**Kick-off: greenhouse pesticide spraying robot**

Our customer rents equipment to vegetable growers. It wants a self-propelled sprayer that works along greenhouse rows so that nobody stands in the mist. Units change hands weekly, come back muddy, get hosed down and are repaired by whoever is in the depot.

**Work**
- Runs in furrows and on paved paths, on rows up to 50 m, turning back by itself at the row's end. Growers will put markers in the ground but won't lay rails or wires.
- Liquid comes from the grower's pump through a hose with a G1/4 male end: 6 L/min at 15 bar. A self-winding reel keeps the hose taut. Expect 45 N of hose drag, and a hose that sometimes snags.
- Sprays both sides, with outlets from 0.6 to 1.4 m high, re-aimed by hand.
- Speed adjustable up to at least 0.7 m/s.
- Two hours on a charge, taken as a 210 W draw at 24 V, the voltage of the customer's chargers.

**Size**
- No wider than 550 mm. For the vans, no longer than 1.2 m and no higher than 1.9 m.
- At most 60 kg, for two people to lift.

**Safety and abuse**
- An obstacle 150 mm above the ground, at either end, must make it react at under 30 N.
- An emergency stop halts the drive and shuts off the spray within 3 s. Loss of power must shut off the spray too.
- People lean on the controls: 100 N. Plants catch the spray structure: 25 N at its top, without permanent set.

**Business**
- 300 a year, at a unit cost of 1,600 euros.
- We have sheet-metal, welding and machining shops and an assembly hall. Suppliers cover castings, plastics, rubber, profiles, tube, springs, coating and electronics.

The designer's answer:

## What a row asks of the drive

I budget 45 kg. Soft soil at a tenth of the weight costs 44 N and the hose 45 N: 89 N × 0.165 m tyre radius = 14.7 N m at the axle. For bumps I take three times the weight.

A 150 W motor at 3,000 rpm gives 0.48 N m. Through 30:1 and a 12-to-26-tooth chain, at 70% efficiency, that is a good 21 N m at 46 rpm, or 0.8 m/s. A current limit holds the peak to about 40 N m, which is 242 N at the tyres. That is also the steady pull on a snagged hose; the cart's momentum adds a jerk.

## Layout choices

| Question | Taken | Rejected | Why |
|---|---|---|---|
| Staying in the furrow | Four passive wheels tilted 40° | Two steered drives with sensors | A second drive, plus sensors that mud and leaves confuse |
| Finding the row's end | Hinged flap that meets a stake | Ultrasonic sensing | Mist and leaves give false echoes |
| Covering the crop | Twelve 0.5 L/min nozzles | Six of 1 L/min | Three a side over the 0.8 m to be covered would stand 400 mm apart |
| Motor | Right-angle gearhead, motor upright | In-line gearmotor | 125 mm motor plus 56 mm gearhead exceeds the 157 mm between the side plates |
| Battery | Two 12 V, 20 Ah lead-acid blocks | Lithium pack | Lighter, but dearer; the mass limit allows 11.8 kg of lead, and probably the 17 kg or so of 26 Ah blocks, which weighing must show |

The body is 160 mm wide between two 330 × 122 mm tyres on one central axle. The guide wheels stand 316 mm before and behind it. Slotted brackets raise them by up to 30 mm, so that they run on the furrow's flanks while the tyres carry the cart.

## A tub that is both frame and casing

Floor, side plates and two cross plates are 1.5 mm steel, spot welded. A tube frame would still need sheet round it. At peak torque the chain pulls 40 N m / 39.5 mm = 1.0 kN. The motor mount is screwed between the cross plates, so they take this in their own plane. Slots let the mount drop 10 mm to take the chain and rise 4 mm to set it.

The axle is 20 mm C45. With the wheels pinned at the wide track, a threefold bump gives 662 N × 124.5 mm = 82 N m, about 130 MPa at the keyway, or 173 at the 60 kg limit. If one wheel takes all 40 N m, its 6 mm cross pin sees 2,000 N / 28.3 mm² = 71 MPa.

The hose screws into a coupling in a 4 mm tow plate, low at the rear. Its 242 N acts 37 mm below the screws: 9.0 N m, 33 MPa.

## Touching gently, stopping in time

Each flap hangs from a hinge 320 mm up, held out by a 1.24 N/mm spring. The switch sits close under the hinge and trips at 2°. The spring then gives 27 N at a 160 mm lever, so an obstacle 150 mm up needs 27 × 160/170 = 25 N.

A flat bar across each flap, 498 mm long, reaches over the tyres at their wide track. The flaps alone wouldn't feel an obstacle in line with the outer part of a tyre. At the bar's end 25 N gives 25 × 144 mm / 62 mm³ = 58 MPa. Pushed right in, the bar stays 4 mm clear of the guide wheels and some 60 mm above the furrow's flanks.

The remaining 9° gives only 28 mm of travel at that height. I estimate 25 mm to stop from 0.4 m/s, so the cart slows to that over the last metre, counted by the motor's encoder. It also keeps to 0.4 m/s until it knows the row. Should it arrive at 0.8 m/s it carries 14 J; the two foam cushions take an estimated 11 J. It can meet a person like that, so the flaps need more travel and cushions for 19 J (60 kg, the limit), both to be worked out, with the bars still clear of the guide wheels.

## Spray that can be re-aimed

A 13 × 1.5 mm stainless mast carries six stalks of soft 5 mm wire with a nozzle on each end. A hand bends them and they stay. Jointed arms would add twelve joints to clog. A 25 N knock at the mast's top gives 25 × 682 mm / 140 mm³ = 122 MPa at the upper U-bolt.

Liquid passes a strainer whose bowl unscrews by hand under the floor, a spring-closed motor valve, and the riser hose. On the handle it passes two hand valves, a fork, and a section valve and manifold for each side. Twelve 5 × 3 mm tubes run on to the nozzles.

## A handle that comes off

Two 22 × 1.2 mm stainless hoops carry mast, plumbing and control box. Four star knobs pin them at any of four heights, 30 mm apart. All wiring crosses to the handle in one conduit with a keyed, sealed plug. Wires and hoses mostly keep to opposite sides of the body.

## Pieces at 300 a year

| Pieces | Material | Process and what it asks |
|---|---|---|
| Tub, end caps | Steel DC01 | Laser, brake; one inside radius per thickness; powder coat |
| Panels, flaps, skirt, box | Aluminium 5052 | Laser, brake; powder coat |
| Guide brackets, tow plate | Steel S355 | Laser; brackets bent once; zinc |
| Straps, mast holder, keepers | Stainless 304 | Laser, brake; no coating to wear |
| Hood | ASA | Vacuum formed; 3° draft, rounded edges |
| Saddles | Aluminium 6063 | Sawn from a grooved extrusion |
| Flap bars | Aluminium 6063 | Sawn from 30 × 4 mm flat bar, corners rounded, drilled |
| Hoops, mast | Stainless 304 tube | Hoops bent, then drilled in a jig; mast sawn |
| Stalks | Steel S235 wire | Bent, powder coated |
| Guard ring | Stainless spring wire 301 | Bent, no tighter inside than the wire is thick; powder coated |
| Manifolds, nozzle holders | Brass | Manifolds from hexagon bar, holders turned |
| Battery and flap pads, apron | EPDM | Cut from sheet |

An injection-moulded hood would need a large steel tool to be paid off over 300 a year. Wheels, gearmotor, chain, bearings, hinges, valves, nozzles, switches and fasteners are bought.

## Assembly and depot work

1. Weld and coat the tub; fit bearings, axle, motor and chain. The chain has a connecting link, so it changes with the axle in place.
2. Add end caps, panels, saddles, guide brackets and the hose inlet.
3. Add flaps, guide wheels, motor valve, batteries, drive wheels and hood.
4. Build the handle on a bench, lower it into its saddles, fit the knobs, plug in the harness and connect the riser.

The main fuse is reached by lifting the hood. A battery change means unplugging the harness, undoing the riser, unhooking the mast's tether and lifting off the handle, then the hood. Whether anyone in the depot manages that has to be tried.

## Check against the brief

| Target | Verdict |
|---|---|
| Width 550 mm | Met: 498, over the flap bars and, at the wide track, over the tyres |
| Length 1.2 m, height 1.9 m | Met: about 1.09 m and 1.71 m at the stalks' and handle's furthest settings, with the arms bent as drawn. An arm stretched straight ahead can pass 1.2 m and must be bent back for the van |
| 60 kg | To be weighed on the first: I budget 45 kg, but it may come out nearer 51, or 56 with 26 Ah blocks, and the brake and larger cushions come on top |
| Outlets 0.6 to 1.4 m, both sides, by hand | Met: at the handle's extremes the lowest are at 0.55 m or less, the highest at 1.55 m or more |
| 6 L/min, 15 bar, G1/4 | Thread and nozzle flow met: 12 × 0.5 L/min. Pressure to be tested: strainer, valves, hoses and fittings are all bought for 20 bar or more |
| 50 m rows, hose drag | Met on torque: 14.7 of 21 N m, or 17.1 at 60 kg. Grip isn't shown: 89 N is a fifth of the weight, and the guide wheels carry some of that; the load left on the drive tyres has to be worked out, and tried on wet soil |
| Furrows, paths, self-return | To be tested: 3 mm of stopping margin at 45 kg, but none from about 50 kg up (60 kg takes about 33 mm), until the flaps have more travel |
| 0.7 m/s | Met: 0.8 at rated motor speed |
| 2 h at 210 W, 24 V | Missed: 420 of 480 Wh, and lead-acid gives less at this rate, about 360. The blocks must be 26 Ah, for some 468 Wh; room for them has to be worked out. The chargers' voltage is met: two 12 V blocks in series |
| Reaction under 30 N | Met by calculation: 25 N, across the 498 mm of the flap bars. Pushed at a bar's end, the flap also twists, by up to some 16 mm there, and the bar may touch a raised guide wheel after the switch has tripped; to be tested |
| Stop, spray off in 3 s | Drive supply drops at once; valve rated 2 s, and shut by its spring if power fails; to be tested |
| 100 N on the controls | Met by calculation. At the middle of the box's rear edge: 69 MPa in its hanger bar. At a rear corner one end of the bar takes most of the load: up to 107 MPa, where 304 yields at about 210. That is why the bar is 3 mm thick; at 2 mm it would see up to 240 MPa, past yield. To be tested |
| 25 N at the top | Missed at the top stalk's nozzles: the soft wire bends and has to be re-aimed. Will the customer accept that? If not, this stalk needs spring wire and swivels. The guard ring, caught at its side, sees 25 N × 160 mm / 12.3 mm³ = 325 MPa. The stalks' soft wire would bend at that, so the ring is spring wire. At the mast's top, to be tested: the mast is sound, but a sideways knock may twist the mast holder's shelf past yield, so its 32 mm neck must be calculated, and stiffened if need be |
| Snagged hose | Tow plate met: 33 of 355 MPa leaves room for the jerk. The sheet behind it to be tested with that jerk; the firmware must cut drive and spray when the cart stalls |
| Hosing down | To be tested |
| 1,600 euros | Not costed, which must be done before release; served by lead-acid batteries, passive guidance, one drive motor, and no injection moulds |

There is no holding brake, so it can roll on a slope. A spring-applied brake on the motor must hold it, against the hose reel's pull too; its torque and its contacts in the full harness plug have to be worked out. For pushing, the wheels are set to the narrow track with their cross pins in the axle's outer holes, outside the hubs, and run free.

Trade-offs, and what they leave open:
- The guide wheels are unsprung and their plain bearings unsealed. Trials in mud must show whether they need springs or seals.
- A stake missed by a metre shuts everything off, but not on the first run, when the row's length isn't known; that run needs another safeguard.
- Peak torque puts 18.5 N m on a gearhead rated at 10; the supplier must confirm it, or it takes a stronger gearhead or a lower current limit.
- Both manifolds are the same part, one of them turned over, so the far one's bleed screws look down and drain rather than vent.

The model below doesn't have the 26 Ah blocks, the flaps' further travel and larger cushions, the brake, the controller's firmware, the first run's safeguard or a stiffer top stalk yet. All hold up its release, the top stalk until the customer accepts re-aiming or the stalk is changed.

design.py (build123d, millimetres) builds the pieces and their assembly, and ends with product, the parts list, where each made piece names the folder of its shop programs. Its other words: bodies: what moves as one, the first standing still; joins: how the copies of a body hold; joints: a tree, each at 0 in the pose drawn; stops: copies that meet at the end of a range; couples: gears, screws, belts and cables; followers: pushed along until they touch; rolls: how it runs on the floor; springs: their two ends; cables: drawn only; order: each copy with the way it comes from, and how far; show: about six seconds of the product at work; along: threaded on before the wire is fixed; slings: cloth or cord fast to two bodies; bends: pressed aside as the other moves; yearly: how many are made in a year; spec: the ratings, loads, sizes and flows of such a product; drives: what moves each axis. Part 1 of 5:

FILE: design.py
"""Greenhouse shuttle sprayer. x runs across the cart, y along the row with the mast at -y, z up from the ground under the axle."""
import math
from copy import deepcopy

from build123d import *


# Stock and standard sizes
THIN, SHEET = 1.5, 2  # the two sheet thicknesses; each is bent at one thickness inside
CLEAR = {3: 3.4, 4: 4.5, 5: 5.5, 6: 6.6, 8: 9, 10: 11}  # clearance holes, ISO 273
PITCH = {3: 0.5, 4: 0.7, 5: 0.8, 6: 1, 8: 1.25, 10: 1.5}
G14, G14_PITCH, G14_DRILL, G14_DEEP, G14_HOLE = 13.157, 1.337, 11.8, 10, 13.5  # pipe thread G1/4, ISO 228
G18, G18_PITCH, G18_DRILL, G18_DEEP = 9.728, 0.907, 8.8, 7  # pipe thread G1/8, ISO 228
PIPE_BORE = 8
UP = (Align.CENTER, Align.CENTER, Align.MIN)
DOWN = (Align.CENTER, Align.CENTER, Align.MAX)
X, Y, Z = Vector(1, 0, 0), Vector(0, 1, 0), Vector(0, 0, 1)

# Body
BODY_X, BODY_Y = 80, 370  # half width over the side plates, half length over the end caps
SIDE_X, WALL_X = BODY_X - THIN, BODY_X - 2 * THIN  # inside of the side plates, and of the panels and the caps' wings that lie behind them
SIDE_Y, SIDE_TOP, FLOOR_Z = BODY_Y - 2 * THIN, 369, 118  # FLOOR_Z is the floor's upper face
SKIRT_Y, SKIRT_Z = 135, 103  # the side plates hang lower beside the tyres
NOTCH_Y, NOTCH_Z = (167, 198), 125  # in the side plates' lower edge
OPENING_Y, OPENING_Z = 251, 227  # each side plate is a U, closed from inside by a panel
PANEL_Y, PANEL_LOW, PANEL_TOP = 281, 212, 390
FLOOR_LIP_Y, FLOOR_LIP, FLOOR_END_X, FLOOR_SCREW_X, FLOOR_SCREW_Z = 245, 16, 71, 45, 129
CAP_TOP, WING_Y, WING_STEP = 380, (OPENING_Y, 335), 210  # the caps' wings are long behind the guide brackets and short above
CAP_SCREWS = [(266, 355), (266, 268)]  # y and z of the screws of the panels
STRIP_T, STRIP_W = 8, 16  # tapped flat bar behind each saddle
DRAIN_Y, DRAIN_D = 45, 8

# Hood
HOOD_T, HOOD_RIM_Z, HOOD_TOP = 2, 370, 514
HOOD_LEDGE = PANEL_TOP + HOOD_T
HOOD_RIM = (82.7, 375.5)  # half width and half length at the lower edge
HOOD_FOOT, HOOD_RIDGE = (74, 356), (60, 160)  # the same of the roof, at the ledge and at the top
HOOD_STEP_X, HOOD_STEP_Y, HOOD_DRAFT = 8, 5, 3  # each of the two steps on the slopes
COLLAR_Y, COLLAR_L, COLLAR_W, COLLAR_H = -79, 100, 36, 16
RISER_Y, RISER_HOLE = -110, 21  # the hose passes with its crimped tail on
PULL_Y, PULL_HOLE = (-185, -245), 5  # the two holes of the lifting cord

# Drive
TYRE_R, TYRE_W, TYRE_X, TREAD_DEEP, TREAD_N, TREAD_ROW = 165, 122, 157, 4.5, 36, 17.5
RIM_R, RIM_SEAT_R, RIM_W, HUB_D, HUB_OUT = 82, 76, 110, 32, 47
AXLE_Z, AXLE_D, AXLE_X, AXLE_HOLE = TYRE_R, 20, 236, 22
PIN_D, PIN_HOLE, PIN_L, PIN_X = 6, 6.2, 40, (193, 224)  # cross holes for the narrow and the wide track
CLIP_WIRE, CLINCH_HOLE, STANDOFF_HOLE = 1.6, 5.4, 4.2
SEAL_BORE, SEAL_PRESS = 19.2, 0.7  # the V-ring as sold: it is stretched onto the axle, and its lip is pressed on the side plate
UNIT_BOLTS, UNIT_FOOT, UNIT_MIDDLE, UNIT_RING_D, UNIT_GRUB_Z = 90, 12, 15, 28.2, 28.5  # flange bearing unit UCFL204
CHAIN_PITCH, CHAIN_ROLLER, CHAIN_LINKS, CHAIN_X = 9.525, 6.35, 42, 18  # roller chain 06B-1
CHAIN_JOINT = 7  # this outer link is the connecting link, so the chain goes on and comes off with the axle in its bearings
AXLE_TEETH, MOTOR_TEETH, TOOTH_W, SPROCKET_L, GRUB_AT = 26, 12, 5.3, 25, 13
AXLE_HUB_D, MOTOR_HUB_D, MOTOR_SHAFT_D = 40, 25, 12
KEY_W, KEY_L, KEY_DEEP, KEYWAY_X = 6, 22, 3.5, (-12, 39)  # DIN 6885; the key slides in from beside the hub
MOUNT_X, MOUNT_Y, MOUNT_LEG, MOUNT_Z, MOUNT_ROOF = 4, 64, 67, (215, 326), 24  # motor mount, which is the top of the chain case too
GUARD_Z, GUARD_SLOT = 129, 24  # the mount's web reaches down beside the chain, with a slot for the axle
CROSS_Z, CROSS_FOOT, CROSS_HORN = (135, 208, 316), 18, 36  # the cross plates: foot, shoulder and top; length of the feet; half width above the shoulder
CROSS_LOW = FLOOR_Z + 5  # between the floor's lips they come down to this, and let water pass
COVER_X, COVER_SCREWS = (16, 76), [(23, -20), (23, 20)]  # the case's lid comes off for oiling the chain
MOUNT_SCREW_X, MOUNT_SCREW_Z, MOUNT_SLOT = 24, (240, 300), (-10, 4)  # the mount drops to take the chain, and rises to set it
GEARBOX, GEARBOX_W, GEARBOX_BOLTS, GEARBOX_PILOT = 90, 56, 70, 32
MOTOR_D, MOTOR_L, MOTOR_Y, MOTOR_NECK = 77, 125, 28, 16
ENCODER_D, ENCODER_L = 50, 14  # the cap on the motor's tail

# Guide wheels
GUIDE_R, GUIDE_W, GUIDE_RIM_R, GUIDE_TILT, GUIDE_Y = 95, 32, 65, 40, 316
GUIDE_HUB_L, GUIDE_BORE, GUIDE_RIBS, GUIDE_OFF = 30, 16, 8, 56  # GUIDE_OFF: from the bracket to the wheel's middle
GUIDE_BOLTS = [(342, 193), (266, 142)]  # y, z
BRACKET_T, BRACKET_R, BRACKET_Z, BRACKET_EYE = 4, 5, 85, 36
BRACKET_SLOT = 30  # the wheels stand at their lowest, as for a paved floor; in a furrow they are raised by up to this, to run on its flanks while the drive tyres carry the cart
SLEEVE_D, SLEEVE_BORE, SLEEVE_PLAY, JOURNAL_D = 22, 10.2, 0.5, 15.7  # the play lets the nylon hub swell
STAY_W, STAY_KNEE, SCRAPER_BOLT = 22, (235, 110), (SKIRT_Y, 96)
SCRAPER_W, SCRAPER_FLAT, SCRAPER_L, SCRAPER_SLOPE, SCRAPER_BEND = 18, 25, 65, 35, 7

# Flaps, in their own frame: x across, y up the flap from the hinge, z outward
HINGE_Y, HINGE_Z, HINGE_L, KNUCKLE_D, LEAF_T, LEAF_W = 377, 320, 138, 10, 2, 45
HINGE_HOLES = [(-55, 26), (-20, 34), (20, 26), (55, 34)]  # x, and the distance from the pin
FLAP_TILT, FLAP_SWING = 21, 11
FLAP_FACE = LEAF_T + SHEET
FLAP_TOP, FLAP_WIDE, FLAP_END = (77, 8), (123, 160), (111, 203)  # half width, and the distance from the pin
FLAP_LIP = 18
SKIRT_END, SKIRT_LIP, SKIRT_SCREW_X, SKIRT_SCREW_S = (152, 264), 5, 105, 185
SKIRT_HEM = (270, 9)  # length and depth of the lower edge's fold, which spreads a knock
FLAP_BAR = (498, 30, 4)  # as long as the cart is wide over the tyres at their wide track
EDGE_STRIP, PAD_L, PAD_W, PAD_X, PAD_S = 24, 42, 11, 74, (170, 188)
KEEPER_S, KEEPER_W, KEEPER_HOLES, KEEPER_L, SLIT_S = 70, 22, (49, 64), 74, (49, 85)
STRIKER_SCREW_X, STRIKER_S, STRIKER_W, STRIKER_FOOT, STRIKER_DROP = 21, 135, 136, 11, 46
PUSH_Z, SWITCH_Z = 160, 292  # height of spring and stop; the switch sits near the hinge, so that it trips at 2 degrees and outlasts all 11
SEAT_D, SEAT_H, BUFFER_D, BUFFER_H = 17, 13.2, 16, 15
CUSHION_X, CUSHION_D, CUSHION_H, CUSHION_PLATE = 50, 32, 50, 4  # two at each end, met just after the switch trips; squeezed to half, the pair takes 11 J
SPRING_D, SPRING_WIRE, SPRING_COILS, SPRING_FREE = 22, 1.8, 9, 76  # 20 N at rest; the flaps trip at 15 and 21 N on their lower edges
PLUNGER_OUT, PLUNGER_TRAVEL, SWITCH_BUSH, SWITCH_NUT = 16, 5.5, 9, 3  # a nut on each side of the wall sets the switch
TETHER_Z, TETHER_OUT, TETHER_L, TETHER_D = 353, 15, 70, 8
ANCHOR_PAD = (-38, 13, 20)  # from x, to x, and its height

# Handle
TUBE_D, TUBE_WALL, LEG_X, LEG_Y, LEG_FOOT, RAIL_Z = 22, 1.2, 94, 352, 302, 788
FRONT_BEND, REAR_BEND, KINK_Z, KINK = 95, 60, 462, 28
KNOB_Z, LEG_PITCH, LEG_HOLE = 352, 30, 8.5
LEG_HOLES = [KNOB_Z + k * LEG_PITCH for k in (-1, 0, 1, 2)]
KNOB_D, KNOB_H, KNOB_LOBES, KNOB_STUD, KNOB_CAP_D = 45, 27, 7, 40, 22
SADDLE_W, SADDLE_H, SADDLE_WEB, SADDLE_GROOVE, SADDLE_Z, SADDLE_SCREW_Z = 26, 7, 3, 17.2, (254, 364), (264, 330)
STRAP_W, STRAP_TIP, STRAP_SCREW_X, STRAP_Y = 45, 9, 70, (-225, 146)
SPACER_L = TUBE_D - 2  # each pair of straps is sprung onto the tubes until it meets these
GRIP_D, GRIP_Y = 26, ((-26, 118), (172, 424))
PLATE_Z, PLATE_BAR, PLATE_STEM, PLATE_GUSSET, PLATE_FLANGE = 677, 32, 47, 14, 44
SHELF_Z, SHELF_X, SHELF_END, SHELF_SCREW = 810, 52, -305, (17, -338)
HOLDER_X, HOLDER_Z, HOLDER_WING, MAST_BOLT_Z = 22, 718, 24, (729, 768)
STRUT_W, STRUT_DROP = 30, 12  # braces the foot of the mast holder against the mast plate
BAR, BAR_END, BAR_SCREW_Y, HANGER_Y = 12, 137, 130, (-17, 4)  # the square stay down the middle of the handle
HANGER_D, HANGER_L, HANG_LINKS, HANG_PITCH = 11, 73, 4, 22

# Mast
MAST_D, MAST_WALL, MAST_Y, MAST_Z = 13, 1.5, -425, (396, 1450)
PLUG_L, PLUG_HEAD, PLUG_BORE = 20, 2, 5.2
RING_R, RING_CENTRE, RING_NORMAL, RING_START, RING_ARC = 110, (-19, -438, 1513), (-0.16, 0.06, 1), 62, 345
WIRE_D, WIRE_R, LOOP_R, LOOP_W = 5, 60, 6, 14
WIRE_Y = (-(MAST_D + WIRE_D) / 2, -(MAST_D + WIRE_D) / 2 - WIRE_D - 0.4)  # the two strands lie one before the other; the clamp closes the gap between them
CLAMP_H, CLAMP_EAR, CLAMP_WRAP, CLAMP_SCREW_Y, CORD_CLAMP_Z = 22, 16, 45, 16, 512
HOLDER_D, HOLDER_L, HOLDER_NOSE, BOOT_L, BOOT_LAP = 16, 34, (13, 10), 28, 5  # HOLDER_NOSE: diameter at the nozzle, and length of the taper
WIRE_OFF, WIRE_HOLE, WIRE_IN, WIRE_SCREW_Z, WIRE_SCREW_L, BARB_OFF, BARB_WAY = 2.8, 5.3, 15, 9.5, 3, 4.2, 23  # in the nozzle holder
NOZZLE_L, BRANCH_D = 24, 5
LAY = BRANCH_D / 2 + 0.1  # from the middle of a bundle to each of its tubes
# Each stalk: its clamp's height; the corners of the near and the far arm, from the nozzle to the height at which it meets the mast; the height at which the hairpin leaves it, and its corners
STALKS = {
    "Top stalk": (1369, [(99, -496, 1600), (43, -460, 1550), 1465], [(-180, -429, 1580), (-125, -429, 1520), (-50, -433, 1470), 1437], [1345, (-12, -485, 1112)]),
    "Second stalk": (1207, [(86, -499, 1427), (59, -447, 1384), (45, -436, 1335), 1262], [(-103, -466, 1417), (-54, -463, 1369), (-42, -450, 1330), 1262], [1186, (0, -454, 1158), (-8, -470, 1028)]),
    "Third stalk": (1132, [(57, -473, 1211), 1154], [(-67, -437, 1230), (-19, -434, 1194), 1156], [1105, (2, -446, 1019)]),
    "Fourth stalk": (906, [(48, -457, 980), 928], [(-46, -430, 996), 936], [880, (0, -448, 845), (0, -452, 765)]),
    "Fifth stalk": (654, [(59, -536, 775), (10, -499, 734), 680], [(-73, -493, 770), (-12, -486, 735), 698], [632, (-4, -452, 600), (-8, -462, 552)]),
    "Bottom stalk": (554, [(117, -467, 486), (74, -434, 422), (48, -448, 490), 533], [(-139, -462, 422), (-67, -466, 390), (-35, -443, 468), 533], [574, (12, -441, 602)]),
}
STALK_TIES = [("Top stalk", z) for z in (1398, 1405, 1412, 1419)] + [("Second stalk", z) for z in (1234, 1241)]
TIE_BAND = (1, 3.6)  # thickness and width of a cable tie

# Liquid
PIPE_Z, HOSE_D = SHELF_Z + 10, 15
VALVE_L, VALVE_AF, LEVER_L, LEVER_H = 44, 20, 52, 27  # ball valve G1/4
TAIL_L = 28
MANIFOLD_X, MANIFOLD_Y, MANIFOLD_L, MANIFOLD_AF = 31, -422, 88, 22
PORTS, BLEEDS, PORT_D, PORT_PITCH = (26, 44, 62), (17, 35, 53, 71), 8, 1  # from the valve's end; the ports are M8 x 1
MANIFOLD_ENDS, BLEED_WAY = (10.5, 13), Y.rotate(Axis.X, 30)  # depths of the end threads and their holes
FITTING_L = 14
FORK_L, FORK_ARM, FORK_ANGLE = 44, 38, 20
ELBOW_REACH, DROP_L, DROP_AF, DROP_D, DROP_HEX = 38, 39, 22, 20, 13
DROP_COLLAR_D, DROP_PLAY = 17, 1  # the collar passes freely through the box carrier, and the hexagon stays clear of it
INLET_Z, INLET_D, INLET_FLATS, INLET_OUT, INLET_IN = 92, 16, 14, 16, 6  # the bulkhead coupling of the supply hose, M16 x 1.5 with two flats
TOW_T, TOW_R, TOW_RIM = 4, 18, 12  # the plate that it sits in
STRAINER_L, STRAINER_SOCKET = 46, 13  # it hangs under the floor, so that its bowl comes off by hand and drips outside
BOWL_D, BOWL_THREAD, BOWL_PITCH, BOWL_ENDS, BOWL_DROOP = 30, 24, 1.5, (20, 28, 52), 45  # BOWL_ENDS: seat, end of the thread and bottom, from the pipe
BEND_H, GROMMET_HOLE = 21, 25
TRAY_SCREWS, TRAY_SCREW_Z = (-104, -50), 355  # the two screws of the valve shelf
VALVE_SHELF_Z, VALVE_SHELF_X, VALVE_SHELF_Y = 338, -28, (-135, -36)
MOTOR_VALVE_L, ACTUATOR = 56, (46, 52, 48)
SCREEN_X, SCREEN_H, SCREEN_SCREW_X, FUSE_AT = 58, 120, (-10, 50), (38, 70)  # splash screen
# The branch tubes run in bundles behind the mast: y and z along each bundle
MAIN_BUNDLE = [(-360, 985), (-297, 1014), (-187, 1088), (-124, 1181), (-114, 1232), (-128, 1293)]
TOP_BUNDLE, SECOND_BUNDLE = [(-177, 1383), (-232, 1418), (-295, 1444)], [(-183, 1333), (-237, 1361), (-315, 1372)]
THIRD_BUNDLE = [(-365, 911), (-283, 932), (-243, 986), (-234, 1040), (-267, 1101), (-350, 1158), (-385, 1172)]

# Electrics
BATTERY, BATTERY_Y, BATTERY_PAD, TRAY_LIP = (77, 181, 167), 188, 3, 15  # 12 V 20 Ah block
TIE_X, TIE_L, TIE_BAR_W, TIE_BAR_LIP, TERMINAL = 50, 200, 30, 12, (24, 76)
BOX_X, BOX_Y, BOX_H, BOX_LIP = 75, (170, 395), 65, 20
HANGER_BAR_T = 3  # thicker than the box carrier; washers under the carrier make up the difference
STRAP_LOW = RAIL_Z - TUBE_D / 2 - SHEET  # the underside of the lower straps
BOX_TOP = RAIL_Z - TUBE_D / 2 - HANGER_BAR_T
BOX_LOW = BOX_TOP - BOX_H
BOX_FLOOR = BOX_LOW + 3  # the floor is a tray inside the walls, which drip below it
GASKET_T, GASKET_GAP = 3, 2  # foam tape round the tray's lips
BOX_SCREW_X, BOX_SCREW_Z = 55, BOX_LOW + 13
CARRIER_X, CARRIER_END, CARRIER_SCREWS = 60, 250, [(x, y) for x in (-45, 45) for y in (188, 238)]
HANGER_BAR_Y, HANGER_BAR_W, HANGER_SCREW_X, RIVET_D, RIVET_HOLE = 346, 28, 62, 4.8, 4.9  # the bar that carries the box's rear end
BOARD, BOARD_Y, BOARD_HOLES, BOARD_HOLE, STANDOFF_H = (130, 110, 1.6), 240, (120, 100), 3.2, 8
PLUGS = {"battery": (42.4, 45), "motor": (-14, 45), "harness": (-36, -47), "panel": (2, -47), "stop": (28, -47), "charge": (44, -47)}  # on the board, no two alike
LAMP_Y, LAMP_D, LAMP_H, DIAL_Y, TOGGLE_X, TOGGLE_Y = 296, 68, 42, 369, 52, 312
PANEL_Z, MAIN_SWITCH_Y = 745, 360
REAR_PANEL_Z, STOP_X, SOCKET_X, START_X = 752, -42, -2, 28
CONDUIT_D, CONDUIT_CORE, CONDUIT_BORE, CONDUIT_PITCH, CONDUIT_R, CONDUIT_HOLE = 32, 28, 25, 7, 60, 32.5
GLAND_Y, BOX_GLAND_Y, GLAND_D, GLAND_H, GLAND_SEAT = 190, 352, 38, 20, 8
HARNESS_FLANGE, HARNESS_NOSE, HARNESS_IN, HARNESS_SEAT, HARNESS_OUT = 3, (28, 7), 20, 14, 26  # the socket under the box and the conduit's plug
CONDUIT_KNEE_Z, CONDUIT_RISE = 572, 44


# Helpers
def sin(degrees):
    return math.sin(math.radians(degrees))


def cos(degrees):
    return math.cos(math.radians(degrees))


def tan(degrees):
    return math.tan(math.radians(degrees))


def at(origin, z_dir, x_dir=None):
    """The place of a copy whose z axis points along z_dir."""
    return Location(Plane(origin, x_dir=x_dir, z_dir=z_dir))


def point(place, *local):
    return (place * Pos(*local)).position


def way(place, direction=Z):
    return point(place, *direction) - place.position


def fold(sheet, middle, heading, length, angle, t, r=None):
    """Adds a bend to the sheet that lies on the plane `sheet`, at an edge with this middle and length that faces `heading`.
    A positive angle folds up. Gives the plane of the flange: x along the bend, y away from it."""
    r = r or t
    start = Location(sheet) * Pos(*middle) * Rot(0, 0, heading - 90)
    rise = t + r if angle > 0 else -r
    with BuildSketch(Plane(start * Rot(90, 0, 0)), mode=Mode.PRIVATE) as edge:
        Rectangle(length, t, align=(Align.CENTER, Align.MIN))
    revolve(edge.sketch, Axis(point(start, 0, 0, rise), way(start, X) * math.copysign(1, angle)), abs(angle))
    return Plane(start * Pos(0, 0, rise) * Rot(angle, 0, 0) * Pos(0, 0, -rise))


def flange(plane, length, reach, t, corner=0, holes=(), d=0):
    """Adds a plain flange after a bend, with round outer corners and holes."""
    with BuildSketch(plane, mode=Mode.PRIVATE) as outline:
        Rectangle(length, reach, align=(Align.CENTER, Align.MIN))
        if corner:
            fillet(outline.vertices().group_by(Axis.Y)[-1], corner)
        if holes:
            with Locations(*holes):
                Circle(d / 2, mode=Mode.SUBTRACT)
    extrude(outline.sketch, t, dir=plane.z_dir)


def turned(*profile, mode=Mode.ADD):
    """Adds a round body about z, from the corners (radius, z) of its half section."""
    with BuildSketch(Plane.XZ, mode=Mode.PRIVATE) as section:
        Polygon(*profile, align=None)
    revolve(section.sketch, Axis.Z, mode=mode)


def hexagon(af, z0, z1, plane=Plane.XY, mode=Mode.ADD):
    """Adds a hexagon prism along the plane's z, with its corners on x."""
    with BuildSketch(plane.offset(z0), mode=Mode.PRIVATE) as section:
        RegularPolygon(af / 2, 6, major_radius=False)
    extrude(section.sketch, z1 - z0, dir=plane.z_dir, mode=mode)


def rod(d, z0, z1, plane=Plane.XY, mode=Mode.ADD):
    """Adds a cylinder along the plane's z, or drills one."""
    with BuildSketch(plane.offset(z0), mode=Mode.PRIVATE) as section:
        Circle(d / 2)
    extrude(section.sketch, z1 - z0, dir=plane.z_dir, mode=mode)


def bore(d, z0, z1, plane=Plane.XY):
    rod(d, z0, z1, plane, Mode.SUBTRACT)


def drilled(d, deep, plane=Plane.XY):
    """Drills along the plane's z; the hole ends in the drill's point."""
    with BuildSketch(Plane(Location(plane) * Rot(90, 0, 0)), mode=Mode.PRIVATE) as section:
        Polygon((0, 0), (d / 2, 0), (d / 2, deep), (0, deep + d / 2 / tan(59)), align=None)
    revolve(section.sketch, Axis(plane.origin, plane.z_dir), mode=Mode.SUBTRACT)


def bent(corners, radii):
    """The centre line of a bent tube or wire: straights between the corners, and an arc at each."""
    corners = [Vector(c) for c in corners]
    edges, last = [], corners[0]
    for before, corner, after, r in zip(corners, corners[1:], corners[2:], radii):
        a, b = (before - corner).normalized(), (after - corner).normalized()
        half = a.get_angle(b) / 2
        start, end = corner + a * r / tan(half), corner + b * r / tan(half)
        edges += [Edge.make_line(last, start), Edge.make_three_point_arc(start, corner + (a + b).normalized() * (r / sin(half) - r), end)]
        last = end
    return [*edges, Edge.make_line(last, corners[-1])]


def swept(edges, d, inner=0):
    """Adds a round wire or tube along a centre line."""
    with BuildSketch(Plane(edges[0] @ 0, z_dir=edges[0] % 0), mode=Mode.PRIVATE) as section:
        Circle(d / 2)
        if inner:
            Circle(inner / 2, mode=Mode.SUBTRACT)
    sweep(section.sketch, Wire(edges))


# Worked-out sizes and frames
def pitch_radius(teeth):
    return CHAIN_PITCH / 2 / sin(180 / teeth)


def chain_centres():
    """The distance between the sprockets at which the chain closes."""
    c = 100
    for _ in range(20):
        a = math.asin((pitch_radius(AXLE_TEETH) - pitch_radius(MOTOR_TEETH)) / c)
        c = (CHAIN_LINKS - AXLE_TEETH * (0.5 + a / math.pi) - MOTOR_TEETH * (0.5 - a / math.pi)) * CHAIN_PITCH / 2 / math.cos(a)
    return c


MOTOR_Z = AXLE_Z + chain_centres()
GUIDE_Z = (GUIDE_R - GUIDE_W / 2) * cos(GUIDE_TILT) + GUIDE_W / 2  # the tilted tyres stand on the ground
BRACKET_KNEE = Vector(WALL_X + BRACKET_R * (1 - cos(GUIDE_TILT)), 0, BRACKET_Z - BRACKET_R * sin(GUIDE_TILT))
GUIDE_AXIS, GUIDE_SLOPE = Vector(cos(GUIDE_TILT), 0, sin(GUIDE_TILT)), Vector(sin(GUIDE_TILT), 0, -cos(GUIDE_TILT))
BRACKET_REACH = (BRACKET_KNEE.Z + GUIDE_OFF * sin(GUIDE_TILT) - GUIDE_Z) / cos(GUIDE_TILT)
STUB = BRACKET_KNEE + GUIDE_SLOPE * BRACKET_REACH
FLAP = Pos(0, -HINGE_Y, HINGE_Z) * Rot(90 - FLAP_TILT, 0, 0)  # the front flap's frame
KEEPER_SCREW = point(FLAP, 0, -KEEPER_S, -KEEPER_HOLES[0])
LEG_DROP = LEG_FOOT - KEEPER_SCREW.Z - 4.1  # just past the last hole, the legs come down on the heads of the keepers' screws
STRIKER_KNEE = point(FLAP * Pos(0, -STRIKER_S - STRIKER_FOOT, LEAF_T - THIN - THIN) * Rot(FLAP_TILT, 0, 0), 0, 0, THIN)  # where the tongue's inner face begins
SPRING_L = -BODY_Y - STRIKER_KNEE.Y
BATTERY_Z = FLOOR_Z + THIN + BATTERY_PAD
BATTERY_TOP = BATTERY_Z + BATTERY[2]
STRAINER_Y = BODY_Y - INLET_IN  # the strainer's inlet face
INLET_NECK = TOW_T + INLET_IN
PLATE_Y = -LEG_Y - TUBE_D / 2  # the mast plate's rear face
STRAP_TOP = RAIL_Z + TUBE_D / 2 + SHEET
STRAP_X = LEG_X + (TUBE_D / 2 - SHEET) * tan(22.5)  # where the straps' ends turn down onto the tubes
BAR_Z = RAIL_Z + (TUBE_D - BAR) / 2
SECTION_VALVE_Y = MANIFOLD_Y + VALVE_L / 2
VALVE_BOLT_Y = SECTION_VALVE_Y + VALVE_L / 2 - 5.5
VALVE_BOLT_R = VALVE_AF / 2 / cos(30)
SLOPE = Vector(0, HOOD_TOP - HOOD_LEDGE, HOOD_FOOT[1] - HOOD_RIDGE[1]).normalized()  # square to the hood's rear slope


def on_slope(y):
    """The point of the hood's raised panel at this y."""
    run = (abs(y) - HOOD_RIDGE[1] - 2 * HOOD_STEP_Y) / (HOOD_FOOT[1] - HOOD_RIDGE[1])
    return Vector(0, y, HOOD_TOP - run * (HOOD_TOP - HOOD_LEDGE))


HOOD_HOLES = [(Vector(0, RISER_Y, HOOD_TOP + COLLAR_H), Z, RISER_HOLE), (on_slope(GLAND_Y), SLOPE, CONDUIT_HOLE), *[(on_slope(y), Vector(0, -SLOPE.Y, SLOPE.Z), PULL_HOLE) for y in PULL_Y]]


# The body
def side_plate():
    low = FLOOR_Z - THIN
    with BuildPart() as plate:
        with BuildSketch(Plane.YZ) as outline:
            with Locations((0, low)):
                Rectangle(2 * SIDE_Y, SIDE_TOP - low, align=(Align.CENTER, Align.MIN))
            with Locations((0, OPENING_Z)):
                Rectangle(2 * OPENING_Y, SIDE_TOP, align=(Align.CENTER, Align.MIN), mode=Mode.SUBTRACT)
            fillet(outline.vertices().filter_by(lambda v: abs(abs(v.X) - OPENING_Y) < 0.1).group_by(Axis.Y)[-1], 8)
            fillet(outline.vertices().filter_by(lambda v: abs(v.Y - OPENING_Z) < 0.1), 3)
            with Locations((0, SKIRT_Z)):
                Rectangle(2 * SKIRT_Y, low - SKIRT_Z, align=(Align.CENTER, Align.MIN))
            with Locations(*[(e * SCRAPER_BOLT[0], SCRAPER_BOLT[1] + STAY_W / 2) for e in (-1, 1)]):
                SlotCenterToCenter(STAY_W, STAY_W, rotation=90)
            with Locations(*[(e * sum(NOTCH_Y) / 2, low) for e in (-1, 1)]):
                RectangleRounded(NOTCH_Y[1] - NOTCH_Y[0], 2 * (NOTCH_Z - low), 1.5, mode=Mode.SUBTRACT)
            for y, z, d in [*[(*s, 6) for s in CAP_SCREWS], *corner_holes(), (UNIT_BOLTS / 2, AXLE_Z, 10), (*SCRAPER_BOLT, 8)]:
                with Locations((-y, z), (y, z)):
                    Circle(CLEAR[d] / 2, mode=Mode.SUBTRACT)
            with Locations((0, AXLE_Z)):
                Circle(AXLE_HOLE / 2, mode=Mode.SUBTRACT)
        extrude(amount=THIN)
    return plate.part


def strip_holes():
    """y, z and thread of the screws that go into a corner strip."""
    return [(LEG_Y, KNOB_Z, 8), *[(LEG_Y, z, 4) for z in SADDLE_SCREW_Z]]


def corner_holes():
    return [*strip_holes(), (-KEEPER_SCREW.Y, KEEPER_SCREW.Z, 6), *[(*b, 10) for b in GUIDE_BOLTS]]


def make_near_side_plate():
    return side_plate()


def make_far_side_plate():
    return side_plate()


def side_panel(more_holes):
    with BuildPart() as panel:
        with BuildSketch(Plane.YZ):
            with Locations((0, PANEL_LOW)):
                RectangleRounded(2 * PANEL_Y, PANEL_TOP - PANEL_LOW, 5, align=(Align.CENTER, Align.MIN))
            with Locations(*[(e * y, z) for y, z in CAP_SCREWS for e in (-1, 1)], *more_holes):
                Circle(CLEAR[6] / 2, mode=Mode.SUBTRACT)
        extrude(amount=THIN)
    return panel.part


def make_near_panel():
    return side_panel([(y, TRAY_SCREW_Z) for y in TRAY_SCREWS])


def make_far_panel():
    return side_panel([])


def make_floor():
    half, end, rise = SIDE_X - 2 * THIN, BODY_Y - 3 * THIN, FLOOR_SCREW_Z - FLOOR_Z - THIN
    with BuildPart() as floor:
        with BuildSketch():
            Rectangle(2 * half, 2 * FLOOR_LIP_Y)
            Rectangle(2 * FLOOR_END_X, 2 * end)
            with GridLocations(2 * TIE_X, 2 * BATTERY_Y, 2, 2):
                Circle(CLEAR[6] / 2, mode=Mode.SUBTRACT)
            with GridLocations(0, 2 * DRAIN_Y, 1, 2):
                Circle(DRAIN_D / 2, mode=Mode.SUBTRACT)
            with Locations((0, STRAINER_Y - STRAINER_L - BEND_H)):
                Circle(GROMMET_HOLE / 2, mode=Mode.SUBTRACT)
        extrude(amount=THIN)
        for side, heading in ((1, 0), (-1, 180)):
            flange(fold(Plane.XY, (side * half, 0), heading, 2 * FLOOR_LIP_Y, 90, THIN), 2 * FLOOR_LIP_Y, FLOOR_LIP - THIN, THIN, 3)
            flange(fold(Plane.XY, (0, side * end), heading + 90, 2 * FLOOR_END_X, 90, THIN), 2 * FLOOR_END_X, rise + 8, THIN, 3, [(-FLOOR_SCREW_X, rise), (FLOOR_SCREW_X, rise)], CLEAR[6])
    return floor.part


def make_battery_tray():
    x, y = BATTERY[0] / 2 + 0.5 - THIN, BATTERY[1] / 2 + 0.5 - THIN
    with BuildPart() as tray:
        with BuildSketch():
            Rectangle(2 * x, 2 * y - 8)
            Rectangle(2 * x - 8, 2 * y)
            RectangleRounded(BATTERY[0] - 28, BATTERY[1] - 28, 8, mode=Mode.SUBTRACT)
        extrude(amount=THIN)
        for middle, heading, length in (((x, 0), 0, 2 * y - 8), ((-x, 0), 180, 2 * y - 8), ((0, y), 90, 2 * x - 8), ((0, -y), 270, 2 * x - 8)):
            flange(fold(Plane.XY, middle, heading, length, 90, THIN), length, TRAY_LIP - 2 * THIN, THIN, 3)
    return tray.part


def make_end_cap():
    """The front one: its outer face is y = 0, its lower edge z = 0."""
    high, half, step = CAP_TOP - FLOOR_Z, SIDE_X - 2 * THIN, WING_STEP - FLOOR_Z
    long, short = [SIDE_Y - y for y in WING_Y]
    face = Plane((0, 0, high / 2), x_dir=-X, z_dir=Y)
    with BuildPart() as cap:
        with BuildSketch(face):
            Rectangle(2 * half, high)
        extrude(amount=THIN)
        for side, heading in ((1, 0), (-1, 180)):
            with BuildSketch(fold(face, (side * half, 0), heading, high, 90, THIN)) as wing:
                Polygon(*[(side * (high / 2 - z), y) for z, y in ((high, 0), (0, 0), (0, long), (step, long), (step, short), (high, short))][::side], align=None)
                fillet(wing.vertices().filter_by(lambda v: v.Y > 1), 5)
            extrude(amount=THIN)
        with BuildSketch(Plane.XZ):
            pairs = [(side * x, z, CLEAR[6]) for x, z in ((FLOOR_SCREW_X, FLOOR_SCREW_Z), (CUSHION_X, PUSH_Z)) for side in (-1, 1)]
            for x, z, d in [*[(x, HINGE_Z + s, CLEAR[6]) for x, s in HINGE_HOLES], *pairs, (0, PUSH_Z, CLEAR[6]), (0, SWITCH_Z, 12.2), (0, TETHER_Z, CLEAR[5])]:
                with Locations((x, z - FLOOR_Z)):
                    Circle(d / 2)
        extrude(amount=-THIN, mode=Mode.SUBTRACT)
        with BuildSketch(Plane.YZ):
            for y, z, d in corner_holes():
                with Locations((BODY_Y - y, z - FLOOR_Z)):
                    Circle(CLEAR[d] / 2)
        extrude(amount=BODY_X, both=True, mode=Mode.SUBTRACT)
    return cap.part


def make_corner_strip():
    with BuildPart() as strip:
        with BuildSketch(Plane.XY.offset(SADDLE_Z[0])):
            Rectangle(STRIP_T, STRIP_W)
        extrude(amount=SADDLE_Z[1] - SADDLE_Z[0])
        for _, z, d in strip_holes():
            bore(d, -STRIP_T / 2, STRIP_T / 2, Plane((0, 0, z), z_dir=X))
    return strip.part


def hood_form(inset, below=0):
    """The hood as a solid, from `below` its lower edge at z = 0; with the wall as inset it is the room inside."""
    ledge, top = HOOD_LEDGE - HOOD_RIM_Z, HOOD_TOP - HOOD_RIM_Z

    def block(foot, ridge, z0, z1, sunk, radius):
        lean = [(a - b) / (z1 - z0) for a, b in zip(foot, ridge)]
        (x0, y0), (x1, y1) = [[a - k * (z - z0) - inset * math.hypot(1, k) for a, k in zip(foot, lean)] for z in (z0 - sunk, z1 - inset)]
        with BuildPart(mode=Mode.PRIVATE) as body:
            with Locations(Pos(0, 0, z0 - sunk) * Rot(90, 0, 0)):
                Wedge(2 * x0, z1 - inset - z0 + sunk, 2 * y0, x0 - x1, y0 - y1, x0 + x1, y0 + y1, align=(Align.CENTER, Align.MIN, Align.CENTER))
            fillet(body.edges().filter_by(lambda e: e.center().Z > z0 - sunk + 0.1), radius - inset)
        return body.part

    with BuildPart() as form:
        add(block(HOOD_RIM, [a - ledge * tan(HOOD_DRAFT) for a in HOOD_RIM], 0, ledge, below, 3))
        for step in range(3):
            foot, ridge = [(x - step * HOOD_STEP_X, y + step * HOOD_STEP_Y) for x, y in (HOOD_FOOT, HOOD_RIDGE)]
            add(block(foot, ridge, ledge, top, 3, 3))
        with BuildSketch(Plane.XY.offset(top - 5)):
            with Locations((0, COLLAR_Y)):
                SlotOverall(COLLAR_L - 2 * inset, COLLAR_W - 2 * inset, rotation=90)
        extrude(amount=COLLAR_H + 5 - inset, taper=2 * HOOD_DRAFT)
        fillet(form.edges().group_by(Axis.Z)[-1], 4 - inset)
    return form.part


def make_hood():
    with BuildPart() as hood:
        add(hood_form(0))
        add(hood_form(HOOD_T), mode=Mode.SUBTRACT)
        for where, normal, d in HOOD_HOLES:
            bore(d, -8, 2, Plane(where - Z * HOOD_RIM_Z, z_dir=normal))
    return hood.part


# The drive
def make_axle():
    with BuildPart() as axle:
        Cylinder(AXLE_D / 2, 2 * AXLE_X, rotation=(0, 90, 0))
        chamfer(axle.edges().filter_by(GeomType.CIRCLE), 1)
        with BuildSketch(Plane.XY.offset(AXLE_D / 2)):
            with Locations((sum(KEYWAY_X) / 2, 0)):
                SlotOverall(KEYWAY_X[1] - KEYWAY_X[0], KEY_W)
        extrude(amount=-KEY_DEEP, mode=Mode.SUBTRACT)
        with Locations(*[(side * x, 0) for x in PIN_X for side in (-1, 1)]):
            Cylinder(PIN_HOLE / 2, AXLE_D + 2, rotation=(90, 0, 0), mode=Mode.SUBTRACT)
    return axle.part


def make_cross_plate():
    """The rear one; the mount lies on y = 0. Two of them tie the side plates together beside the bearings, and take the chain's pull in their own plane."""
    low, shoulder, top = CROSS_Z
    half, face = SIDE_X - 2 * THIN, Plane(Vector(), x_dir=-X, z_dir=Y)
    with BuildPart() as plate:
        with BuildSketch(face) as outline:
            edge = [(half - 3, CROSS_LOW), (half, low), (half, shoulder), (half - 8, shoulder), (CROSS_HORN, shoulder + 20), (CROSS_HORN, top)]
            Polygon(*edge, *[(-x, z) for x, z in edge[::-1]], align=None)
            fillet(outline.vertices().filter_by(lambda v: v.Y > shoulder + 1), 8)
            with Locations(*[(side * MOUNT_SCREW_X, z + sum(MOUNT_SLOT) / 2) for side in (-1, 1) for z in MOUNT_SCREW_Z]):
                SlotCenterToCenter(MOUNT_SLOT[1] - MOUNT_SLOT[0], CLEAR[6], rotation=90, mode=Mode.SUBTRACT)
        extrude(amount=THIN)
        for side, heading in ((1, 0), (-1, 180)):
            flange(fold(face, (side * half, (low + shoulder) / 2), heading, shoulder - low, 90, THIN), shoulder - low, CROSS_FOOT, THIN, 3)
    return plate.part


def make_motor_mount():
    """A channel with a roof, bolted between the cross plates; the gearbox seats on x = 0. It is open toward the near panel, which comes off for changing the chain."""
    half, high, middle = MOUNT_Y - 2 * SHEET, MOUNT_Z[1] - MOUNT_Z[0] - 2 * SHEET - 4, (MOUNT_Z[0] + MOUNT_Z[1] - 2 * SHEET - 4) / 2
    with BuildPart() as mount:
        with BuildSketch(Plane.YZ):
            with Locations((0, middle)):
                Rectangle(2 * half, high)
            with Locations((0, middle + high / 2)):
                Rectangle(2 * half - 16, 8)
            with Locations((0, (GUARD_Z + MOUNT_Z[0]) / 2)):
                Rectangle(2 * half - 8, MOUNT_Z[0] - GUARD_Z)
            with Locations((0, GUARD_Z)):
                SlotCenterToCenter(2 * (AXLE_Z - MOUNT_SLOT[0] - GUARD_Z), GUARD_SLOT, rotation=90, mode=Mode.SUBTRACT)
            with Locations((0, MOTOR_Z)):
                Circle(GEARBOX_PILOT / 2 + 0.2, mode=Mode.SUBTRACT)
                with GridLocations(GEARBOX_BOLTS, GEARBOX_BOLTS, 2, 2):
                    Circle(CLEAR[6] / 2, mode=Mode.SUBTRACT)
        extrude(amount=SHEET)
        flange(fold(Plane.YZ, (0, middle + high / 2 + 4), 90, 2 * half - 16, 90, SHEET), 2 * half - 16, MOUNT_ROOF, SHEET, 5, [(y, x - MOUNT_X - 2 * SHEET) for x, y in COVER_SCREWS], CLINCH_HOLE)
        for side, heading in ((1, 0), (-1, 180)):
            holes = [(side * (middle - z), MOUNT_SCREW_X - MOUNT_X - 2 * SHEET) for z in MOUNT_SCREW_Z]
            flange(fold(Plane.YZ, (side * half, middle), heading, high, 90, SHEET), high, MOUNT_LEG, SHEET, 5, holes, CLEAR[6])
    return mount.part


def make_chain_cover():
    with BuildPart() as cover:
        with BuildSketch():
            with Locations((sum(COVER_X) / 2, 0)):
                RectangleRounded(COVER_X[1] - COVER_X[0], 2 * MOUNT_Y, 4)
            with Locations(*COVER_SCREWS):
                Circle(CLEAR[4] / 2, mode=Mode.SUBTRACT)
        extrude(amount=SHEET)
    return cover.part


# The guide wheels' mountings
def make_guide_bracket():
    """The one at the front on the near side; its outer face is x = 0, its stub y = 0, its bend begins at z = 0."""
    bolts = [(GUIDE_Y - y, z - BRACKET_Z) for y, z in GUIDE_BOLTS]
    y0, y1, rim = bolts[0][0] - 13, bolts[1][0] + 15, 13
    upright = Plane.YZ.offset(-BRACKET_T)
    with BuildPart() as bracket:
        with BuildSketch(upright) as outline:
            Polygon((y0, 0), (y1, 0), (y1, bolts[1][1] + rim - 4), (y0 + rim + 6, bolts[0][1] + rim), (y0, bolts[0][1] + rim), align=None)
            fillet(outline.vertices().filter_by(lambda v: v.Y > 1), rim - 1)
            with Locations(*[(y, z - BRACKET_SLOT / 2) for y, z in bolts]):
                SlotCenterToCenter(BRACKET_SLOT, CLEAR[10], rotation=90, mode=Mode.SUBTRACT)
            with Locations(((y0 + y1) / 2, 1.2 * BRACKET_EYE)):
                Circle(BRACKET_EYE / 2, mode=Mode.SUBTRACT)
        extrude(amount=BRACKET_T)
        arm = fold(upright, ((y0 + y1) / 2, 0), 270, y1 - y0, GUIDE_TILT, BRACKET_T, BRACKET_R)
        half, stub = (y1 - y0) / 2, (y0 + y1) / 2
        with BuildSketch(arm) as outline:
            Polygon((-half, 0), (half, 0), (half, 16), (stub + 18, BRACKET_REACH + 16), (stub - 18, BRACKET_REACH + 16), (-half, 16), align=None)
            fillet(outline.vertices().group_by(Axis.Y)[-1], 12)
            with Locations((stub, BRACKET_REACH)):
                Circle(10.2 / 2, mode=Mode.SUBTRACT)
        extrude(amount=BRACKET_T)
    return bracket.part


def make_mirrored_guide_bracket():
    with BuildPart() as bracket:
        add(mirror(make_guide_bracket(), Plane.XZ, mode=Mode.PRIVATE))
    return bracket.part


SLEEVE_SHOULDER, SLEEVE_L = GUIDE_OFF - GUIDE_HUB_L / 2 - SLEEVE_PLAY / 2, GUIDE_OFF + GUIDE_HUB_L / 2 + SLEEVE_PLAY / 2
SLEEVE_PROFILE = [(SLEEVE_D / 2, 0), (SLEEVE_D / 2, SLEEVE_SHOULDER), (JOURNAL_D / 2, SLEEVE_SHOULDER), (JOURNAL_D / 2, SLEEVE_L - 0.5), (JOURNAL_D / 2 - 0.5, SLEEVE_L)]


def make_guide_sleeve():
    with BuildPart() as sleeve:
        turned((0, 0), *SLEEVE_PROFILE, (0, SLEEVE_L))
        bore(SLEEVE_BORE, 0, SLEEVE_L)
    return sleeve.part


def make_guide_stay():
    ends = [(GUIDE_BOLTS[1], 10), (SCRAPER_BOLT, 8)]
    with BuildPart() as stay:
        with BuildSketch(Plane.YZ):
            for (y, z), _ in ends:
                SlotArc(Edge.make_line((STAY_KNEE[0], STAY_KNEE[1]), (y, z)), STAY_W)
            for where, d in ends:
                with Locations(where):
                    Circle(CLEAR[d] / 2, mode=Mode.SUBTRACT)
        extrude(amount=SHEET / 2, both=True)
    return stay.part


def make_scraper():
    """Its blade leans toward the tyre's inner wall."""
    with BuildPart() as scraper:
        with BuildSketch():
            Circle(SCRAPER_W / 2)
            Rectangle(SCRAPER_W, SCRAPER_FLAT, align=(Align.CENTER, Align.MIN))
            Circle(CLEAR[8] / 2, mode=Mode.SUBTRACT)
        extrude(amount=THIN)
        flange(fold(Plane.XY, (0, SCRAPER_FLAT), 90, SCRAPER_W, SCRAPER_BEND, THIN), SCRAPER_W, SCRAPER_L, THIN, 4)
    return scraper.part


# The flaps
def side_lips(sheet, top, bottom, deep, lead):
    """Folds both slanted edges of a flap inward; the lips run out over `lead` at the top and the bottom."""
    long = math.dist(top, bottom)
    slant = math.degrees(math.atan2(bottom[0] - top[0], bottom[1] - top[1]))
    for side in (1, -1):
        lip = fold(sheet, (side * (top[0] + bottom[0]) / 2, -(top[1] + bottom[1]) / 2), 90 - side * (90 - slant), long, -90, SHEET)
        with BuildSketch(lip, mode=Mode.PRIVATE) as outline:
            Polygon(*[(side * x, y) for x, y in ((-long / 2, 0), (long / 2, 0), (long / 2, 3), (long / 2 - lead[1], deep), (lead[0] - long / 2, deep), (-long / 2, 3))][::side], align=None)
        extrude(outline.sketch, SHEET, dir=lip.z_dir)


def both_sides(*corners):
    """A symmetric outline from the (half width, distance down the flap) of its corners."""
    return [(-x, -s) for x, s in corners] + [(x, -s) for x, s in corners[::-1]]


def make_flap():
    sheet = Plane.XY.offset(LEAF_T)
    with BuildPart() as flap:
        with BuildSketch(sheet):
            Polygon(*both_sides(FLAP_TOP, FLAP_WIDE, FLAP_END), align=None)
            with Locations(*[(x, -s) for x, s in HINGE_HOLES], *[(k * SKIRT_SCREW_X, -SKIRT_SCREW_S) for k in (-1, 0, 1)]):
                Circle(CLEAR[6] / 2, mode=Mode.SUBTRACT)
            with Locations(*[(side * STRIKER_SCREW_X, -STRIKER_S) for side in (-1, 1)]):
                Circle(CLEAR[4] / 2, mode=Mode.SUBTRACT)
            with Locations(*[(side * (BODY_X + 0.25), -sum(SLIT_S) / 2) for side in (-1, 1)]):
                RectangleRounded(4.5, SLIT_S[1] - SLIT_S[0], 1, mode=Mode.SUBTRACT)
        extrude(amount=SHEET)
        side_lips(sheet, FLAP_TOP, FLAP_WIDE, FLAP_LIP, (30, 22))
    return flap.part


SKIRT_TOP = (FLAP_WIDE[0] + 4, FLAP_WIDE[1] + 1)


def make_skirt():
    sheet = Plane.XY.offset(FLAP_FACE)
    with BuildPart() as skirt:
        with BuildSketch(sheet):
            Polygon(*both_sides(SKIRT_TOP, SKIRT_END), align=None)
            with Locations(*[(k * SKIRT_SCREW_X, -SKIRT_SCREW_S) for k in (-1, 0, 1)]):
                Circle(CLEAR[6] / 2, mode=Mode.SUBTRACT)
        extrude(amount=SHEET)
        side_lips(sheet, SKIRT_TOP, SKIRT_END, SKIRT_LIP, (30, 8))
        flange(fold(sheet, (0, -SKIRT_END[1]), 270, SKIRT_HEM[0], -90, SHEET), *SKIRT_HEM, SHEET, 4)
    return skirt.part


def make_edge_strip():
    narrow = SKIRT_END[0] - EDGE_STRIP * (SKIRT_END[0] - SKIRT_TOP[0]) / (SKIRT_END[1] - SKIRT_TOP[1])
    with BuildPart() as strip:
        with BuildSketch():
            Polygon(*both_sides((narrow, 0), (SKIRT_END[0], EDGE_STRIP - 1)), align=None)
        extrude(amount=SHEET)
    return strip.part


def make_flap_bar():
    """It lies across the flap, 150 above the ground, and feels what stands before the tyres."""
    length, width, t = FLAP_BAR
    with BuildPart() as bar:
        with BuildSketch():
            RectangleRounded(length, width, 12)
            with GridLocations(SKIRT_SCREW_X, 0, 3, 1):
                Circle(CLEAR[6] / 2, mode=Mode.SUBTRACT)
        extrude(amount=t)
    return bar.part


def rubber_pad(length, width, t):
    with BuildPart() as pad:
        with BuildSketch():
            RectangleRounded(length, width, 2)
        extrude(amount=t)
    return pad.part


def make_flap_pad():
    return rubber_pad(PAD_L, PAD_W, SHEET)


def make_keeper():
    """Its bar lies on the flap at z = 0, and its arms pass through the slits."""
    half = BODY_X - THIN
    with BuildPart() as keeper:
        Box(2 * half, KEEPER_W, THIN, align=UP)
        for side, heading in ((1, 0), (-1, 180)):
            flange(fold(Plane.XY, (side * half, 0), heading, KEEPER_W, -90, THIN), KEEPER_W, KEEPER_L + FLAP_FACE - THIN, THIN, 6, [(0, n + FLAP_FACE - THIN) for n in KEEPER_HOLES], CLEAR[6])
    return keeper.part


def make_striker():
    """Its foot lies behind the flap, its tongue hangs plumb, and its heel turns back to bear on the flap."""
    heel = (2 * THIN * (1 - cos(FLAP_TILT)) + (STRIKER_DROP + THIN) * sin(FLAP_TILT)) / cos(FLAP_TILT) - THIN
    with BuildPart() as striker:
        with BuildSketch() as foot:
            Rectangle(STRIKER_W, 2 * STRIKER_FOOT)
            fillet(foot.vertices().group_by(Axis.Y)[-1], 4)
            with GridLocations(2 * STRIKER_SCREW_X, 0, 2, 1):
                Circle(CLEAR[4] / 2, mode=Mode.SUBTRACT)
        extrude(amount=THIN)
        tongue = fold(Plane.XY, (0, -STRIKER_FOOT), 270, STRIKER_W, -FLAP_TILT, THIN)
        flange(tongue, STRIKER_W, STRIKER_DROP, THIN, 0, [(0, STRIKER_KNEE.Z - PUSH_Z)], CLEAR[5])
        flange(fold(tongue, (0, STRIKER_DROP), 90, STRIKER_W, 90, THIN), STRIKER_W, heel, THIN, 3)
    return striker.part


SEAT_PROFILE = [(SEAT_D / 2, 0), (SEAT_D / 2, SEAT_H - 1), (SEAT_D / 2 - 1, SEAT_H)]


def make_spring_seat():
    with BuildPart() as seat:
        turned((0, 0), *SEAT_PROFILE, (0, SEAT_H))
        bore(5, 0, SEAT_H)
    return seat.part


def make_flap_spring():
    with BuildPart() as spring:
        rod(SPRING_D, 0, SPRING_L)
        bore(SPRING_D - 2 * SPRING_WIRE, 0, SPRING_L)
    return spring.part


def make_anchor_pad():
    with BuildPart() as pad:
        with BuildSketch():
            with Locations(((ANCHOR_PAD[0] + ANCHOR_PAD[1]) / 2, 0)):
                RectangleRounded(ANCHOR_PAD[1] - ANCHOR_PAD[0], ANCHOR_PAD[2], 4)
            Circle(CLEAR[5] / 2, mode=Mode.SUBTRACT)
            with Locations((HINGE_HOLES[1][0], HINGE_Z + HINGE_HOLES[1][1] - TETHER_Z)):
                Circle(6.5, mode=Mode.SUBTRACT)  # round the washer of a hinge screw
        extrude(amount=SHEET)
    return pad.part


# Inside the body
def make_tow_plate():
    """It hangs from the rear end cap and the floor's lip, and takes the pull of the supply hose; the origin is the coupling's axis."""
    with BuildPart() as plate:
        with BuildSketch():
            Circle(TOW_R)
            with GridLocations(2 * FLOOR_SCREW_X, 0, 2, 1):
                with Locations((0, FLOOR_SCREW_Z - INLET_Z)):
                    Circle(TOW_RIM)
            make_hull()
            with Locations(*[(side * FLOOR_SCREW_X, FLOOR_SCREW_Z - INLET_Z) for side in (-1, 1)]):
                Circle(CLEAR[6] / 2, mode=Mode.SUBTRACT)
            with BuildSketch(mode=Mode.SUBTRACT):
                Circle(INLET_D / 2 + 0.1)
                Rectangle(INLET_FLATS + 0.2, 2 * INLET_D, mode=Mode.INTERSECT)
        extrude(amount=TOW_T)
    return plate.part


def make_valve_shelf():
    """Its underside is z = 0; one lip goes on the near panel, the other carries the splash screen."""
    x0, x1, y0, y1 = VALVE_SHELF_X, WALL_X - 2 * SHEET, VALVE_SHELF_Y[0], VALVE_SHELF_Y[1] - 2 * SHEET
    rise = TRAY_SCREW_Z - VALVE_SHELF_Z - 2 * SHEET
    with BuildPart() as shelf:
        with BuildSketch() as outline:
            Polygon((x0, y0), (x1, y0), (x1, y1 - 2), (x1 - 6, y1 - 2), (x1 - 6, y1), (x0, y1), align=None)
            fillet(outline.vertices().group_by(Axis.Y)[0].sort_by(Axis.X)[0], 8)
            with Locations((0, RISER_Y)):
                Circle(G14_HOLE / 2, mode=Mode.SUBTRACT)
        extrude(amount=SHEET)
        middle = (y0 + y1 - 2) / 2
        flange(fold(Plane.XY, (x1, middle), 0, y1 - 2 - y0, 90, SHEET), y1 - 2 - y0, rise + 10, SHEET, 3, [(middle - y, rise) for y in TRAY_SCREWS], CLEAR[6])
        middle = (x0 + x1 - 6) / 2
        flange(fold(Plane.XY, (middle, y1), 90, x1 - 6 - x0, 90, SHEET), x1 - 6 - x0, rise + 10, SHEET, 3, [(x - middle, rise) for x in SCREEN_SCREW_X], CLEAR[4])
    return shelf.part

def make_splash_screen():
    with BuildPart() as screen:
        with BuildSketch(Plane.XZ):
            with Locations((0, SCREEN_H / 2 - 10)):
                RectangleRounded(2 * SCREEN_X, SCREEN_H, 8)
            with Locations(*[(x, 0) for x in SCREEN_SCREW_X], FUSE_AT):
                Circle(CLEAR[4] / 2, mode=Mode.SUBTRACT)
        extrude(amount=-SHEET)
    return screen.part


def make_battery_pad():
    return rubber_pad(BATTERY[0] - 4, BATTERY[1] - 4, BATTERY_PAD)


def make_battery_bar():
    half, long = TIE_BAR_W / 2 - 2 * THIN, 2 * TIE_X + 22
    with BuildPart() as bar:
        Box(long, 2 * half, THIN, align=UP)
        with GridLocations(2 * TIE_X, 0, 2, 1):
            Hole(CLEAR[6] / 2)
        for side, heading in ((1, 90), (-1, 270)):
            flange(fold(Plane.XY, (0, side * half), heading, long, 90, THIN), long, TIE_BAR_LIP - 2 * THIN, THIN, 3)
    return bar.part


# The handle
def hoop_line():
    rear = LEG_Y + (RAIL_Z - KINK_Z) * tan(KINK)
    return bent([(0, -LEG_Y, LEG_FOOT), (0, -LEG_Y, RAIL_Z), (0, rear, RAIL_Z), (0, LEG_Y, KINK_Z), (0, LEG_Y, LEG_FOOT)], [FRONT_BEND, REAR_BEND, REAR_BEND])


def make_hoop():
    with BuildPart() as hoop:
        swept(hoop_line(), TUBE_D, TUBE_D - 2 * TUBE_WALL)
        with Locations(*[(0, e * LEG_Y, z) for e in (-1, 1) for z in LEG_HOLES]):
            Cylinder(LEG_HOLE / 2, 2 * TUBE_D, rotation=(0, 90, 0), mode=Mode.SUBTRACT)
        bore(RIVET_HOLE, RAIL_Z - TUBE_D, RAIL_Z, Plane((0, HANGER_BAR_Y, 0)))
    return hoop.part


SADDLE_SECTION = [(0, -SADDLE_W / 2), (SADDLE_H, -SADDLE_W / 2), (SADDLE_H, -SADDLE_GROOVE / 2), (SADDLE_WEB, -SADDLE_GROOVE / 2), (SADDLE_WEB, SADDLE_GROOVE / 2), (SADDLE_H, SADDLE_GROOVE / 2), (SADDLE_H, SADDLE_W / 2), (0, SADDLE_W / 2)]
SADDLE_SINK = 9.2  # for ISO 10642 M4


def make_saddle():
    with BuildPart() as saddle:
        with BuildSketch(Plane.XY.offset(SADDLE_Z[0])):
            Polygon(*SADDLE_SECTION, align=None)
        extrude(amount=SADDLE_Z[1] - SADDLE_Z[0])
        bore(CLEAR[8], 0, SADDLE_WEB, Plane((0, 0, KNOB_Z), z_dir=X))
        with Locations(*[at((SADDLE_WEB, 0, z), X) for z in SADDLE_SCREW_Z]):
            CounterSinkHole(CLEAR[4] / 2, SADDLE_SINK / 2, counter_sink_angle=90)
    return saddle.part


def strap_ends(width):
    """Turns both ends of a strap down onto the tubes."""
    for side, heading in ((1, 0), (-1, 180)):
        flange(fold(Plane.XY, (side * STRAP_X, 0), heading, width, -45, SHEET), width, STRAP_TIP, SHEET, 3)


def strap(width, holes):
    """z = 0 lies on the tubes."""
    with BuildPart() as part:
        with BuildSketch():
            Rectangle(2 * STRAP_X, width)
            for y, x, d in [(0, -STRAP_SCREW_X, CLEAR[6]), (0, STRAP_SCREW_X, CLEAR[6]), *holes]:
                with Locations((x, y)):
                    Circle(d / 2, mode=Mode.SUBTRACT)
        extrude(amount=SHEET)
        strap_ends(width)
    return part.part


def make_front_strap():
    return strap(STRAP_W, [(0, 0, CLEAR[5])])


def make_rear_strap():
    return strap(STRAP_W, [(0, 0, G14_HOLE), (BAR_SCREW_Y - STRAP_Y[1], 0, CLEAR[5])])


def make_leg_strap():
    return strap(PLATE_BAR, [])


def make_box_carrier():
    """The lower rear strap, drawn upside down, with a tail that the front of the control box hangs from."""
    with BuildPart() as carrier:
        with BuildSketch() as outline:
            Rectangle(2 * STRAP_X, STRAP_W)
            Rectangle(2 * CARRIER_X, CARRIER_END - STRAP_Y[1], align=(Align.CENTER, Align.MIN))
            fillet(outline.vertices().filter_by(lambda v: abs(abs(v.X) - CARRIER_X) < 0.1 and v.Y > 1), 8)
            Circle(DROP_COLLAR_D / 2 + 0.25, mode=Mode.SUBTRACT)
            with GridLocations(2 * STRAP_SCREW_X, 0, 2, 1):
                Circle(CLEAR[6] / 2, mode=Mode.SUBTRACT)
            with Locations(*[(x, y - STRAP_Y[1]) for x, y in CARRIER_SCREWS]):
                Circle(CLEAR[5] / 2, mode=Mode.SUBTRACT)
            with Locations((0, (BOX_Y[0] + CARRIER_END) / 2 - STRAP_Y[1])):
                RectangleRounded(64, 50, 8, mode=Mode.SUBTRACT)
        extrude(amount=SHEET)
        strap_ends(STRAP_W)
    return carrier.part


def make_box_hanger():
    """It is riveted under both rails, and the rear of the control box hangs from it."""
    with BuildPart() as hanger:
        with BuildSketch():
            RectangleRounded(2 * LEG_X + TUBE_D - 2, HANGER_BAR_W, 5)
            for x, d in ((LEG_X, RIVET_HOLE), (HANGER_SCREW_X, CLEAR[5])):
                with GridLocations(2 * x, 0, 2, 1):
                    Circle(d / 2, mode=Mode.SUBTRACT)
        extrude(amount=HANGER_BAR_T)
    return hanger.part


def make_mast_plate():
    """z = 0 lies on the front legs, and y is up from the clamp screws."""
    top, half = SHELF_Z - 3 * SHEET - PLATE_Z, PLATE_BAR / 2
    with BuildPart() as plate:
        with BuildSketch():
            Rectangle(2 * STRAP_X, PLATE_BAR)
            stem = [(PLATE_STEM + PLATE_GUSSET, half), (PLATE_STEM, half + PLATE_GUSSET), (PLATE_STEM, top)]
            Polygon(*stem, *[(-x, y) for x, y in stem[::-1]], align=None)
            with Locations((-STRAP_SCREW_X, 0), (STRAP_SCREW_X, 0), (0, BAR_Z - PLATE_Z)):
                Circle(CLEAR[6] / 2, mode=Mode.SUBTRACT)
            with Locations((0, MAST_BOLT_Z[0] - PLATE_Z)):  # for the strut
                Circle(CLEAR[5] / 2, mode=Mode.SUBTRACT)
        extrude(amount=SHEET)
        strap_ends(PLATE_BAR)
        flange(fold(Plane.XY, (0, top), 90, 2 * PLATE_STEM, -90, SHEET), 2 * PLATE_STEM, PLATE_FLANGE, SHEET, 4, [(side * SHELF_SCREW[0], SHELF_SCREW[1] - PLATE_Y - SHEET) for side in (-1, 1)], CLEAR[6])
    return plate.part
